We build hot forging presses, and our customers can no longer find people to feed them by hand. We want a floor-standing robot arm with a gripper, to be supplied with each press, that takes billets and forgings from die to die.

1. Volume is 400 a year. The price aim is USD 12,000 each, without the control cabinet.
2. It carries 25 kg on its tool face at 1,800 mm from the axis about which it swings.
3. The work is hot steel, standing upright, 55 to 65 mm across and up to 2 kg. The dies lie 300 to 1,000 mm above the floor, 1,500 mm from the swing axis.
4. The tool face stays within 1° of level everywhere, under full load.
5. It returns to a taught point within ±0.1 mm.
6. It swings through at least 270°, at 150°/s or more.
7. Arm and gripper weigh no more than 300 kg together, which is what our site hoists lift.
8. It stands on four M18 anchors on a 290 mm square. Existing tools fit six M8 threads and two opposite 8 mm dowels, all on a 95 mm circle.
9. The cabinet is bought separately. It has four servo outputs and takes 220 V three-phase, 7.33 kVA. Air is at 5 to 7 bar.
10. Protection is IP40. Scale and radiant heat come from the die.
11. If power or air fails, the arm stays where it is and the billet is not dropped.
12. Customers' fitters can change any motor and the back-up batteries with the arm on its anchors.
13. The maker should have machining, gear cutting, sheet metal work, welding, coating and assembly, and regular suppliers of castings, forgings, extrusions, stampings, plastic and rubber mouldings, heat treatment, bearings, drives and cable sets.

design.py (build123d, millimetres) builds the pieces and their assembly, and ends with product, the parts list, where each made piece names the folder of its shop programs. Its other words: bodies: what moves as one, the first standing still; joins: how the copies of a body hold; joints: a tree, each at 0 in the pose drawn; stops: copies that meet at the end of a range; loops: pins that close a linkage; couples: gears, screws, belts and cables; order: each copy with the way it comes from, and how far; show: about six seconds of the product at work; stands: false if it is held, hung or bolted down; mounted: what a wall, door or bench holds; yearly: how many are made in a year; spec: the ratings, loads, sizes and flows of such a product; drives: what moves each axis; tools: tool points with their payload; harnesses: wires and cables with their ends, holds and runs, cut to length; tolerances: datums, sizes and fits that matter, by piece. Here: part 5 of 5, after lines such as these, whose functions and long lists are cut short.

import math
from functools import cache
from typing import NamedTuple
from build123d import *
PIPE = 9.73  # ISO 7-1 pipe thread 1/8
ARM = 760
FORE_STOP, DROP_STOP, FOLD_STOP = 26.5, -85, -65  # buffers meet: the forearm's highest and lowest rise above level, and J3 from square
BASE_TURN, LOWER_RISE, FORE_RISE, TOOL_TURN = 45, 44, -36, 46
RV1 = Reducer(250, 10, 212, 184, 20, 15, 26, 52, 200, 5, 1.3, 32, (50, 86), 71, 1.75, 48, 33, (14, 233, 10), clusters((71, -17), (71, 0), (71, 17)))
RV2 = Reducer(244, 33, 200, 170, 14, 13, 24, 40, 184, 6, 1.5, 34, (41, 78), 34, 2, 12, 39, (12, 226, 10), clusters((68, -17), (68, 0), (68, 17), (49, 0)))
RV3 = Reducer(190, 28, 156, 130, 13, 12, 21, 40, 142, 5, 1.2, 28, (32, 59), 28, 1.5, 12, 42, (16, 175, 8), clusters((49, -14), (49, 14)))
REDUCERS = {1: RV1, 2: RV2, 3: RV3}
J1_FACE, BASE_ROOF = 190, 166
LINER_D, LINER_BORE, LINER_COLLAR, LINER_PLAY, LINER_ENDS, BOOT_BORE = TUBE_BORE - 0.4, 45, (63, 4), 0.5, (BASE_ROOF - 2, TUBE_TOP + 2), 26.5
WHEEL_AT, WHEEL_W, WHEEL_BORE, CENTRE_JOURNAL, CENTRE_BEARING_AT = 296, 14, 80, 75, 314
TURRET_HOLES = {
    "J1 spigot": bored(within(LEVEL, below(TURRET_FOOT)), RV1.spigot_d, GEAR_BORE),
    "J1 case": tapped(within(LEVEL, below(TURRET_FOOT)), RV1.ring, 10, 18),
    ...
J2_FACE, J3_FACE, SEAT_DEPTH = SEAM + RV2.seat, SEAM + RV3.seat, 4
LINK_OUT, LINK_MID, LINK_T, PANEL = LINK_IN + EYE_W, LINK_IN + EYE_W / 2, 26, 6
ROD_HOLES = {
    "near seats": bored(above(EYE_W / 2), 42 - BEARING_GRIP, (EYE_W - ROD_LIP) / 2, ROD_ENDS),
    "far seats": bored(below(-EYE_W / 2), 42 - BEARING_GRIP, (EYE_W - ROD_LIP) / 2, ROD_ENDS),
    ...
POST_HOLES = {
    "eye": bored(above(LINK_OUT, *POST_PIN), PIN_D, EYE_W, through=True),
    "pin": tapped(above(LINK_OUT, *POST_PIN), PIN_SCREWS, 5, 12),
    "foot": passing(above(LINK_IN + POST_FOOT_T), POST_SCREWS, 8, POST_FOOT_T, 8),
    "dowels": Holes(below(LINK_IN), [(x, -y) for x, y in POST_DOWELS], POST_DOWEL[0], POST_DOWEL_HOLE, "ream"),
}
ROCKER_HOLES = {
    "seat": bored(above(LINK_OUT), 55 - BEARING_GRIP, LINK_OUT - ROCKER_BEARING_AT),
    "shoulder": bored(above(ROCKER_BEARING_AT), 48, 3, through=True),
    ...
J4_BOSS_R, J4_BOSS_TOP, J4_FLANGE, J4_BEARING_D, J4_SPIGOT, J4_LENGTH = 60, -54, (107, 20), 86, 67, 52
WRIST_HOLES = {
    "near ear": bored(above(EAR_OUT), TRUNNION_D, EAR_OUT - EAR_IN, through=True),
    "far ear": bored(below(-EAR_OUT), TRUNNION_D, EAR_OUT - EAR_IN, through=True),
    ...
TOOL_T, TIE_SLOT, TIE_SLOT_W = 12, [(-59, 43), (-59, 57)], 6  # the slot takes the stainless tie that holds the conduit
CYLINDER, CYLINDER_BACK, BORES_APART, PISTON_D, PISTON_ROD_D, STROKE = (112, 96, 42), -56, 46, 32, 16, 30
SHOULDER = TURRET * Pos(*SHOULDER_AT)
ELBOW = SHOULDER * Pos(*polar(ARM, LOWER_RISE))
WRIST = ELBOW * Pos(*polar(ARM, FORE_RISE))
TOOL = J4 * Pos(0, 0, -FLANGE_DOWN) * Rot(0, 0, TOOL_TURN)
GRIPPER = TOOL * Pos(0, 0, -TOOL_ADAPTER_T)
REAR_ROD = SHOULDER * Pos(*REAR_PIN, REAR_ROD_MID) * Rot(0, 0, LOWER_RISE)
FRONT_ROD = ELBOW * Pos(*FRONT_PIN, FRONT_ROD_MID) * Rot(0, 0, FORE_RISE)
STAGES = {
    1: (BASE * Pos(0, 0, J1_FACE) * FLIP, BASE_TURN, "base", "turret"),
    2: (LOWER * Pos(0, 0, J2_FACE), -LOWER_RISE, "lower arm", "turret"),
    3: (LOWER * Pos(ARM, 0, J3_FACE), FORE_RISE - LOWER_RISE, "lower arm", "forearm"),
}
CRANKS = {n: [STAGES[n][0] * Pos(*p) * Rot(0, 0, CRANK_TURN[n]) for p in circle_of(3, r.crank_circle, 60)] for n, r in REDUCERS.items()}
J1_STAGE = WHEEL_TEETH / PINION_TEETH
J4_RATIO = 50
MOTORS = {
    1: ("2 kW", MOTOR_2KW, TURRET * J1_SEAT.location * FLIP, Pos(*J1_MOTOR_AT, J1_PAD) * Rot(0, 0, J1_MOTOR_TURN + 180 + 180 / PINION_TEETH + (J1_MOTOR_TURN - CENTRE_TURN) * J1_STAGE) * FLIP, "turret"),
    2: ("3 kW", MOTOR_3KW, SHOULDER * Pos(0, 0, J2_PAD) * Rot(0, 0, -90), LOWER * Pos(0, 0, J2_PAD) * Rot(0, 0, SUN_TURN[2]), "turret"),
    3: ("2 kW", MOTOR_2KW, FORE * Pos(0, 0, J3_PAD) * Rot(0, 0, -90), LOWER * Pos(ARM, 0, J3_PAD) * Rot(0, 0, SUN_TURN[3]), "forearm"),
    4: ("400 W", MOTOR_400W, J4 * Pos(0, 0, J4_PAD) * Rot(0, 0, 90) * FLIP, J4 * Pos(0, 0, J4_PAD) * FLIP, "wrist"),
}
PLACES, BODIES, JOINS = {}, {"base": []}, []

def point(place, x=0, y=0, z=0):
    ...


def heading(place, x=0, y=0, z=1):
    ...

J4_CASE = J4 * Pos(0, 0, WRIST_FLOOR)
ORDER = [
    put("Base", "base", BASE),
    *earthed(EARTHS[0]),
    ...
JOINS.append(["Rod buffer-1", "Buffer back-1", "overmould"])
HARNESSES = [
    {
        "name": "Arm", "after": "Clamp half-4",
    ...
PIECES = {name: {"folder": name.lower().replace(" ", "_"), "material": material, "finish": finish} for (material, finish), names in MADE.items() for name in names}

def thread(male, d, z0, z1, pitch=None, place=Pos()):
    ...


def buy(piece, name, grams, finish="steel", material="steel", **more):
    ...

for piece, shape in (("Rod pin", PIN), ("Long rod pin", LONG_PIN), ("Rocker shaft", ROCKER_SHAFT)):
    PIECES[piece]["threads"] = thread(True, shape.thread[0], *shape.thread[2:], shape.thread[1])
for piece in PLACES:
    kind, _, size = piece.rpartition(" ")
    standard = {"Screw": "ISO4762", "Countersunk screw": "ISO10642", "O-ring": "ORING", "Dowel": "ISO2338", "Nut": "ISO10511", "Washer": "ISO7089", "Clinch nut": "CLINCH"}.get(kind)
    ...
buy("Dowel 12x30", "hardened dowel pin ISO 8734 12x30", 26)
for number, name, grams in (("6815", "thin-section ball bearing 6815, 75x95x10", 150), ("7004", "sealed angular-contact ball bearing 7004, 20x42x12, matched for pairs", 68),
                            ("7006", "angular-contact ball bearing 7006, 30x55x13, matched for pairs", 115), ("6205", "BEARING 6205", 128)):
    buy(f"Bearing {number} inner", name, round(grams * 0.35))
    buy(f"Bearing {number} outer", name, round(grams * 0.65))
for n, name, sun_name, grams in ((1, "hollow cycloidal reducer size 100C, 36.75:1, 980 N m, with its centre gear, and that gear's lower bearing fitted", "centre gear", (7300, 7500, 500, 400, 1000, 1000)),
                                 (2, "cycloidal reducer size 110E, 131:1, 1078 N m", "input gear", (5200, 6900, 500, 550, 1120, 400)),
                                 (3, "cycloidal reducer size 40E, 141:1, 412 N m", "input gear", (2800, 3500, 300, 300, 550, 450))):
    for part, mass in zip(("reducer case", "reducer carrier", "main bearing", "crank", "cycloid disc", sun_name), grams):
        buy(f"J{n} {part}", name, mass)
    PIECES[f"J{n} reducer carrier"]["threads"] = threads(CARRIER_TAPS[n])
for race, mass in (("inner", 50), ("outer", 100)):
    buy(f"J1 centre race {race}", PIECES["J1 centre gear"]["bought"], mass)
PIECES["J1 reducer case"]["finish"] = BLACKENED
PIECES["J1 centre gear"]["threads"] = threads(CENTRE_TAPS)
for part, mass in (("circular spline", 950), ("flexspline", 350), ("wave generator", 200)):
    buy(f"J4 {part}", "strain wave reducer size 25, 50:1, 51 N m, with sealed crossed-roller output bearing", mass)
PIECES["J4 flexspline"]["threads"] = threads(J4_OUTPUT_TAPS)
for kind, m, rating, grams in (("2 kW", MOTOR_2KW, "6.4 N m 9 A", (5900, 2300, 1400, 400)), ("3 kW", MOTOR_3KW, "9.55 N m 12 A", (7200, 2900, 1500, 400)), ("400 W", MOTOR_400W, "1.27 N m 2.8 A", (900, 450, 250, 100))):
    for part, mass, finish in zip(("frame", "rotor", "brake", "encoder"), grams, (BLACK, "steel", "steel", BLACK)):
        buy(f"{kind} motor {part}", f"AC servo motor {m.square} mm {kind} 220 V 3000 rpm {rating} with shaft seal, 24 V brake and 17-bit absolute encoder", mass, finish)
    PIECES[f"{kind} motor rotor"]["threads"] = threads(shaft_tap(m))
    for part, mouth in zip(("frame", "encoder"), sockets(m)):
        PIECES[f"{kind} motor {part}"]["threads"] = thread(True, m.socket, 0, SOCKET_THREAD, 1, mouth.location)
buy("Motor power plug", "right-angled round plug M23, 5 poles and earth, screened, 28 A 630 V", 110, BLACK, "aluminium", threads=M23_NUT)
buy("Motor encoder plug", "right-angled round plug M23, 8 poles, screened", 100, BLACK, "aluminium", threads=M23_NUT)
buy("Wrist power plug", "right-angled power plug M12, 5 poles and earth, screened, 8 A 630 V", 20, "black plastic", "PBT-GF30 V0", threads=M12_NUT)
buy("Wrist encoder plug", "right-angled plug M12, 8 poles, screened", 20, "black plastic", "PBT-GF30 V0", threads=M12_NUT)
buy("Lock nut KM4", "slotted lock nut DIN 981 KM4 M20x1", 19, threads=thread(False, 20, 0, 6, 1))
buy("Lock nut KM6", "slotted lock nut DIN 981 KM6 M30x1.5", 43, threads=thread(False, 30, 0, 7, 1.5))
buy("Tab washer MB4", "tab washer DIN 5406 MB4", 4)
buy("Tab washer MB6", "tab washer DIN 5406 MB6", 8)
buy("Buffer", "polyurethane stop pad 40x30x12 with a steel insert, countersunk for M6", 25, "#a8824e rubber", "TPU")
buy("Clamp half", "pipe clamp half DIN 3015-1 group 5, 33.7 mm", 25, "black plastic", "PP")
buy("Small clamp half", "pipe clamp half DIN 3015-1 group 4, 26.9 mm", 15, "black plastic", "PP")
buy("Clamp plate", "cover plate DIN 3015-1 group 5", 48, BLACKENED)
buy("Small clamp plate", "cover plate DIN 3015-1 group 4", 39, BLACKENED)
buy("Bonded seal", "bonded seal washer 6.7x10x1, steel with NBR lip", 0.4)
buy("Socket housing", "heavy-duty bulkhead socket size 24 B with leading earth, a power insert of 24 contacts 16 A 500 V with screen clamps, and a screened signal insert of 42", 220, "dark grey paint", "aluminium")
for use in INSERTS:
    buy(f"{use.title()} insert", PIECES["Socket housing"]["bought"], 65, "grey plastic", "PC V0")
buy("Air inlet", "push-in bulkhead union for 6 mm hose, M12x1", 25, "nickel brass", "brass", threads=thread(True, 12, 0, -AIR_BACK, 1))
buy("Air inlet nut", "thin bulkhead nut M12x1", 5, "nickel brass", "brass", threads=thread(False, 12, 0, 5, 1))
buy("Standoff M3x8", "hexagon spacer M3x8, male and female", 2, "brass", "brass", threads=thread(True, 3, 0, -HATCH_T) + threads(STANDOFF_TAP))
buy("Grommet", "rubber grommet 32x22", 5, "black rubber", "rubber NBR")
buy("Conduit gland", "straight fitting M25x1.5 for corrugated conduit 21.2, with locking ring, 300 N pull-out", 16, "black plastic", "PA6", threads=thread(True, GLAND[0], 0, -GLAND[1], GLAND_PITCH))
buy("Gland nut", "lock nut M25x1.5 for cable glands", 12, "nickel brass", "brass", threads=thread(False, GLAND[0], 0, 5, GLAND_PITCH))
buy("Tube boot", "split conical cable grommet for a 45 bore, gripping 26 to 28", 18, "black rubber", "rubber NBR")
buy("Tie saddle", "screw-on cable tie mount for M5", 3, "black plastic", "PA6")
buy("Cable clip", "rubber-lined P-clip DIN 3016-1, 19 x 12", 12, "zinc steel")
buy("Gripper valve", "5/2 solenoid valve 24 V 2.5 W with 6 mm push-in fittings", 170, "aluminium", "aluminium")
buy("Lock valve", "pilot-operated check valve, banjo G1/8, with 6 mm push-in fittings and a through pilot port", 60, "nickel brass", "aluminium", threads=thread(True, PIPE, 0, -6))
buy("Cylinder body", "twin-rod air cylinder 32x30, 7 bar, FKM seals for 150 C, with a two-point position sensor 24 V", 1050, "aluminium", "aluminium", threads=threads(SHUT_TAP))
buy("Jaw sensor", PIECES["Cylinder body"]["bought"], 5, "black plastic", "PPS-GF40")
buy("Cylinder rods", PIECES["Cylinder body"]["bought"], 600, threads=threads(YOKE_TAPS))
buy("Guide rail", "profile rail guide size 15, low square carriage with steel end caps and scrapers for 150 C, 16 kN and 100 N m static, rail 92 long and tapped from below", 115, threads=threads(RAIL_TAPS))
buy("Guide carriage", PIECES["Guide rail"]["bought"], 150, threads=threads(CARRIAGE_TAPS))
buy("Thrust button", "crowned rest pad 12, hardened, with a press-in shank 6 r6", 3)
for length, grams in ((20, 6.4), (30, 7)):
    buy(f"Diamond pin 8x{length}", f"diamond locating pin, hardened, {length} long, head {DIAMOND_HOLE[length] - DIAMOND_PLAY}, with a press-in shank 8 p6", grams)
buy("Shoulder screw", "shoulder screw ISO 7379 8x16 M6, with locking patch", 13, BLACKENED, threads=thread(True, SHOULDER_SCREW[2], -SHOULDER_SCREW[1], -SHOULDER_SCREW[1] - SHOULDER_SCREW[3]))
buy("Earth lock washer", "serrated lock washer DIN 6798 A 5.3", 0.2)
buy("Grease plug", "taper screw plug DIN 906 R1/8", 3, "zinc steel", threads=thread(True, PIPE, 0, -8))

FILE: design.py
buy("Relief valve", "gearbox relief vent R1/8, opens at 0.1 bar", 7, "zinc steel", threads=thread(True, PIPE, 0, -7))
PIECES["Earth screw"] = {"bought": "ISO4762 M5x8"}


def hinge(name, on, moves, place, travel=None):
    return {"name": name, "type": "hinge", "on": on, "moves": moves, "at": point(place), "axis": heading(place), **({"range": travel} if travel else {})}


# The wrist pivot turns by -(J2 + J3), and its range ends on the front rod's two buffers. J3 reaches its fold limit only with J2 at 28 or more.
# The buffers meet 2 beyond J1's limits, 0.5 and 5 beyond J2's, 3 beyond J3's fold, 1.5 above the forearm's highest and 5 below its lowest.
# J4 and the opening elbow have the controller's limits only.
J3_POSE = 90 + FORE_RISE - LOWER_RISE
WRIST_STOPS = {FORE_RISE - FORE_STOP: "Buffer-6", FORE_RISE - DROP_STOP: "Rod buffer-1"}
JOINTS = [
    hinge("J1", "base", "turret", Pos(0, 0, J1_FACE + RV1.length / 2), [BASE_TURN - 155, BASE_TURN + 155]),
    hinge("J2", "turret", "lower arm", SHOULDER * Pos(0, 0, J2_FACE - RV2.length / 2), [90 - 78 - LOWER_RISE, 90 + 30 - LOWER_RISE]),
    hinge("J3", "lower arm", "forearm", ELBOW * Pos(0, 0, J3_FACE - RV3.length / 2), [-62 - J3_POSE, 70 - J3_POSE]),
    hinge("wrist pivot", "forearm", "wrist", WRIST, list(WRIST_STOPS)),
    hinge("J4", "wrist", "flange", J4_CASE * Pos(0, 0, 10 - J4_LENGTH), [-360, 360]),
    hinge("rocker pivot", "lower arm", "rocker", ELBOW * Pos(0, 0, LINK_MID)),
    hinge("rear rod pivot", "turret", "rear rod", REAR_ROD),
    hinge("front rod pivot", "rocker", "front rod", FRONT_ROD),
    {"name": "grip", "type": "slide", "on": "flange", "moves": "jaw", "at": point(GRIPPER, 30, 0, -TOOL_T - CYLINDER[2] / 2), "axis": heading(TOOL, 1, 0, 0), "range": [0, STROKE]},
    hinge("J1 centre gear", "turret", "J1 centre gear", Pos(0, 0, CENTRE_BEARING_AT)),
    hinge("tube liner", "base", "tube liner", Pos(0, 0, sum(LINER_ENDS) / 2)),  # the harness takes it along, through about half of J1's angle
    *[hinge(f"J{n} rotor", body, f"J{n} rotor", rotor) for n, (*_, rotor, body) in MOTORS.items()],
    *[hinge(f"J{n} crank {k + 1}", STAGES[n][2], f"J{n} crank {k + 1}", at * Pos(0, 0, -REDUCERS[n].length / 2)) for n in REDUCERS for k, at in enumerate(CRANKS[n])],
    *[hinge(f"J{n} disc {k}", f"J{n} crank 1", f"J{n} disc {k}", CRANKS[n][0] * Pos(side * r.throw, 0, -r.nose - r.race - r.discs * (2 - side) / 4)) for n, r in REDUCERS.items() for k, side in ((1, 1), (2, -1))],
]


def geared(follows, drive, ratio, *between):
    return {"follows": follows, "drive": drive, "ratio": ratio, "between": list(between), "unit": True}


SUNS = {1: ("J1 centre gear", "J1 centre gear-1", 1), 2: ("J2 rotor", "J2 input gear-1", -1), 3: ("J3 rotor", "J3 input gear-1", -1)}
COUPLES = [
    geared("J1 centre gear", "J1", -RV1.ratio, "J1 centre gear-1", "J1 crank-1"),
    {"follows": "J1 rotor", "drive": "J1 centre gear", "ratio": J1_STAGE, "between": ["Turret pinion-1", "Centre wheel-1"]},
    geared("J2 rotor", "J2", RV2.ratio, "J2 input gear-1", "J2 crank-1"),
    geared("J3 rotor", "J3", -RV3.ratio, "J3 input gear-1", "J3 crank-1"),
    geared("J4 rotor", "J4", J4_RATIO, "J4 wave generator-1", "J4 flexspline-1"),
    *[geared(f"J{n} crank {k}", drive, sign * REDUCERS[n].pins / REDUCERS[n].ratio, f"J{n} crank-{k}", sun) for n, (drive, sun, sign) in SUNS.items() for k in (1, 2, 3)],
    *[geared(f"J{n} disc {k}", f"J{n} crank 1", -1, f"J{n} cycloid disc-{k}", f"J{n} crank-1") for n in REDUCERS for k in (1, 2)],
]


def on_wall(holes, k=0):
    x, y = holes.points[k]
    return point(holes.face.location, x + holes.d / 2, y, -holes.depth / 2)


def on_face(holes):
    x, y = holes.points[0]
    return point(holes.face.location, x + holes.d / 2 + 2, y)


def located(zone, *groups):
    return [{"at": on_wall(holes, k), "position": zone} for holes in groups for k in range(len(holes.points))]


# The flange stays level only while the opposite sides of each parallelogram are alike, so their pivots are held in zones of these diameters.
PIVOT_ZONE, ROD_ZONE, POST_ZONE = 0.05, 0.08, 0.1
TOLERANCES = {
    "Rod": {"datums": [on_face(ROD_HOLES["near seats"]), on_wall(ROD_HOLES["near seats"]), on_wall(ROD_HOLES["near seats"], 1)],
            "features": located(ROD_ZONE, ROD_HOLES["near seats"], ROD_HOLES["far seats"])},
    "Rocker": {"datums": [on_face(ROCKER_HOLES["seat"]), on_wall(ROCKER_HOLES["seat"]), on_wall(ROCKER_HOLES["rear eye"])],
               "features": located(PIVOT_ZONE, ROCKER_HOLES["rear eye"], ROCKER_HOLES["front eye"])},
    "Wrist housing": {"datums": [on_face(WRIST_HOLES["spigot"]), on_wall(WRIST_HOLES["near ear"]), on_face(WRIST_HOLES["near ear"])],
                      "features": located(PIVOT_ZONE, WRIST_HOLES["horn"])},
    "Link post": {"datums": [on_face(POST_HOLES["dowels"]), on_wall(POST_HOLES["dowels"]), on_wall(POST_HOLES["dowels"], 1)],
                  "features": located(POST_ZONE, POST_HOLES["eye"])},
    "Turret": {"datums": [on_face(TURRET_HOLES["J2 spigot"]), on_wall(TURRET_HOLES["J2 spigot"]), on_face(TURRET_HOLES["J1 spigot"])],
               "features": [*located(PIVOT_ZONE, TURRET_HOLES["post dowels"]), {"at": on_face(TURRET_HOLES["tube seal"]), "place": 0.1}]},
}

product = {
    "name": "Four-axis press tending robot, 25 kg at 1800 mm",
    "yearly": 400,
    "pieces": PIECES,
    "bodies": BODIES,
    "joins": JOINS,
    "joints": JOINTS,
    "stops": [*[{"joint": "grip", "at": at, "between": ["Cylinder rods-1", "Cylinder body-1"]} for at in (0, STROKE)],
              *[{"joint": "wrist pivot", "at": at, "between": ["Rod-2", buffer]} for at, buffer in WRIST_STOPS.items()]],
    "loops": [{"between": [name, other], "at": point(place, ARM), "axis": heading(place)} for name, other, place in (("rear rod", "rocker", REAR_ROD), ("front rod", "wrist", FRONT_ROD))],
    "couples": COUPLES,
    # The gripper: both pistons at 5 and at 7 bar, less a tenth for friction.
    "drives": [
        {"joint": "J1", "by": ["2 kW motor frame-1", "2 kW motor rotor-1"], "rated": 555, "peak": 1670, "speed": 175, "brake": True},
        {"joint": "J2", "by": ["3 kW motor frame-1", "3 kW motor rotor-1"], "rated": 1063, "peak": 2695, "speed": 135, "brake": True},
        {"joint": "J3", "by": ["2 kW motor frame-2", "2 kW motor rotor-2"], "rated": 412, "peak": 1029, "speed": 123, "brake": True},
        {"joint": "J4", "by": ["400 W motor frame-1", "400 W motor rotor-1"], "rated": 44, "peak": 62.3, "speed": 300, "brake": True},
        {"joint": "grip", "by": ["Cylinder body-1", "Cylinder rods-1"], "rated": 720, "peak": 1000, "speed": 200},
    ],
    "tools": [{"on": "Tool flange-1", "at": point(TOOL), "payload_kg": 25}],
    "tolerances": TOLERANCES,
    "harnesses": HARNESSES,
    "order": ORDER,
    "show": [
        {"move": {"grip": 24}, "seconds": 0.4},
        {"move": {"J2": 46, "J3": -42}, "seconds": 1.1},
        {"move": {"J1": 110, "J4": -140}, "seconds": 1.3},
        {"move": {"J2": 10, "J3": -20}, "seconds": 0.9},
        {"move": {"grip": 0}, "seconds": 0.4},
        {"move": {"J1": 40, "J2": 56, "J3": -30, "J4": -40}, "seconds": 1.2},
        {"move": {"J1": 0, "J2": 0, "J3": 0, "J4": 0}, "seconds": 1.2},
    ],
    "stands": False,
    "mounted": ["Base-1"],
    "spec": {"grams": 260000, "volts": 220, "watts": 7330, "ip": 40, "mates": [["Tool flange-1", "PCD 95"], ["Base-1", "holes 290"]],
             "loads": [{"on": "Tool flange-1", "newtons": 245, "way": [0, 0, -1], "at": point(TOOL)}]},
}
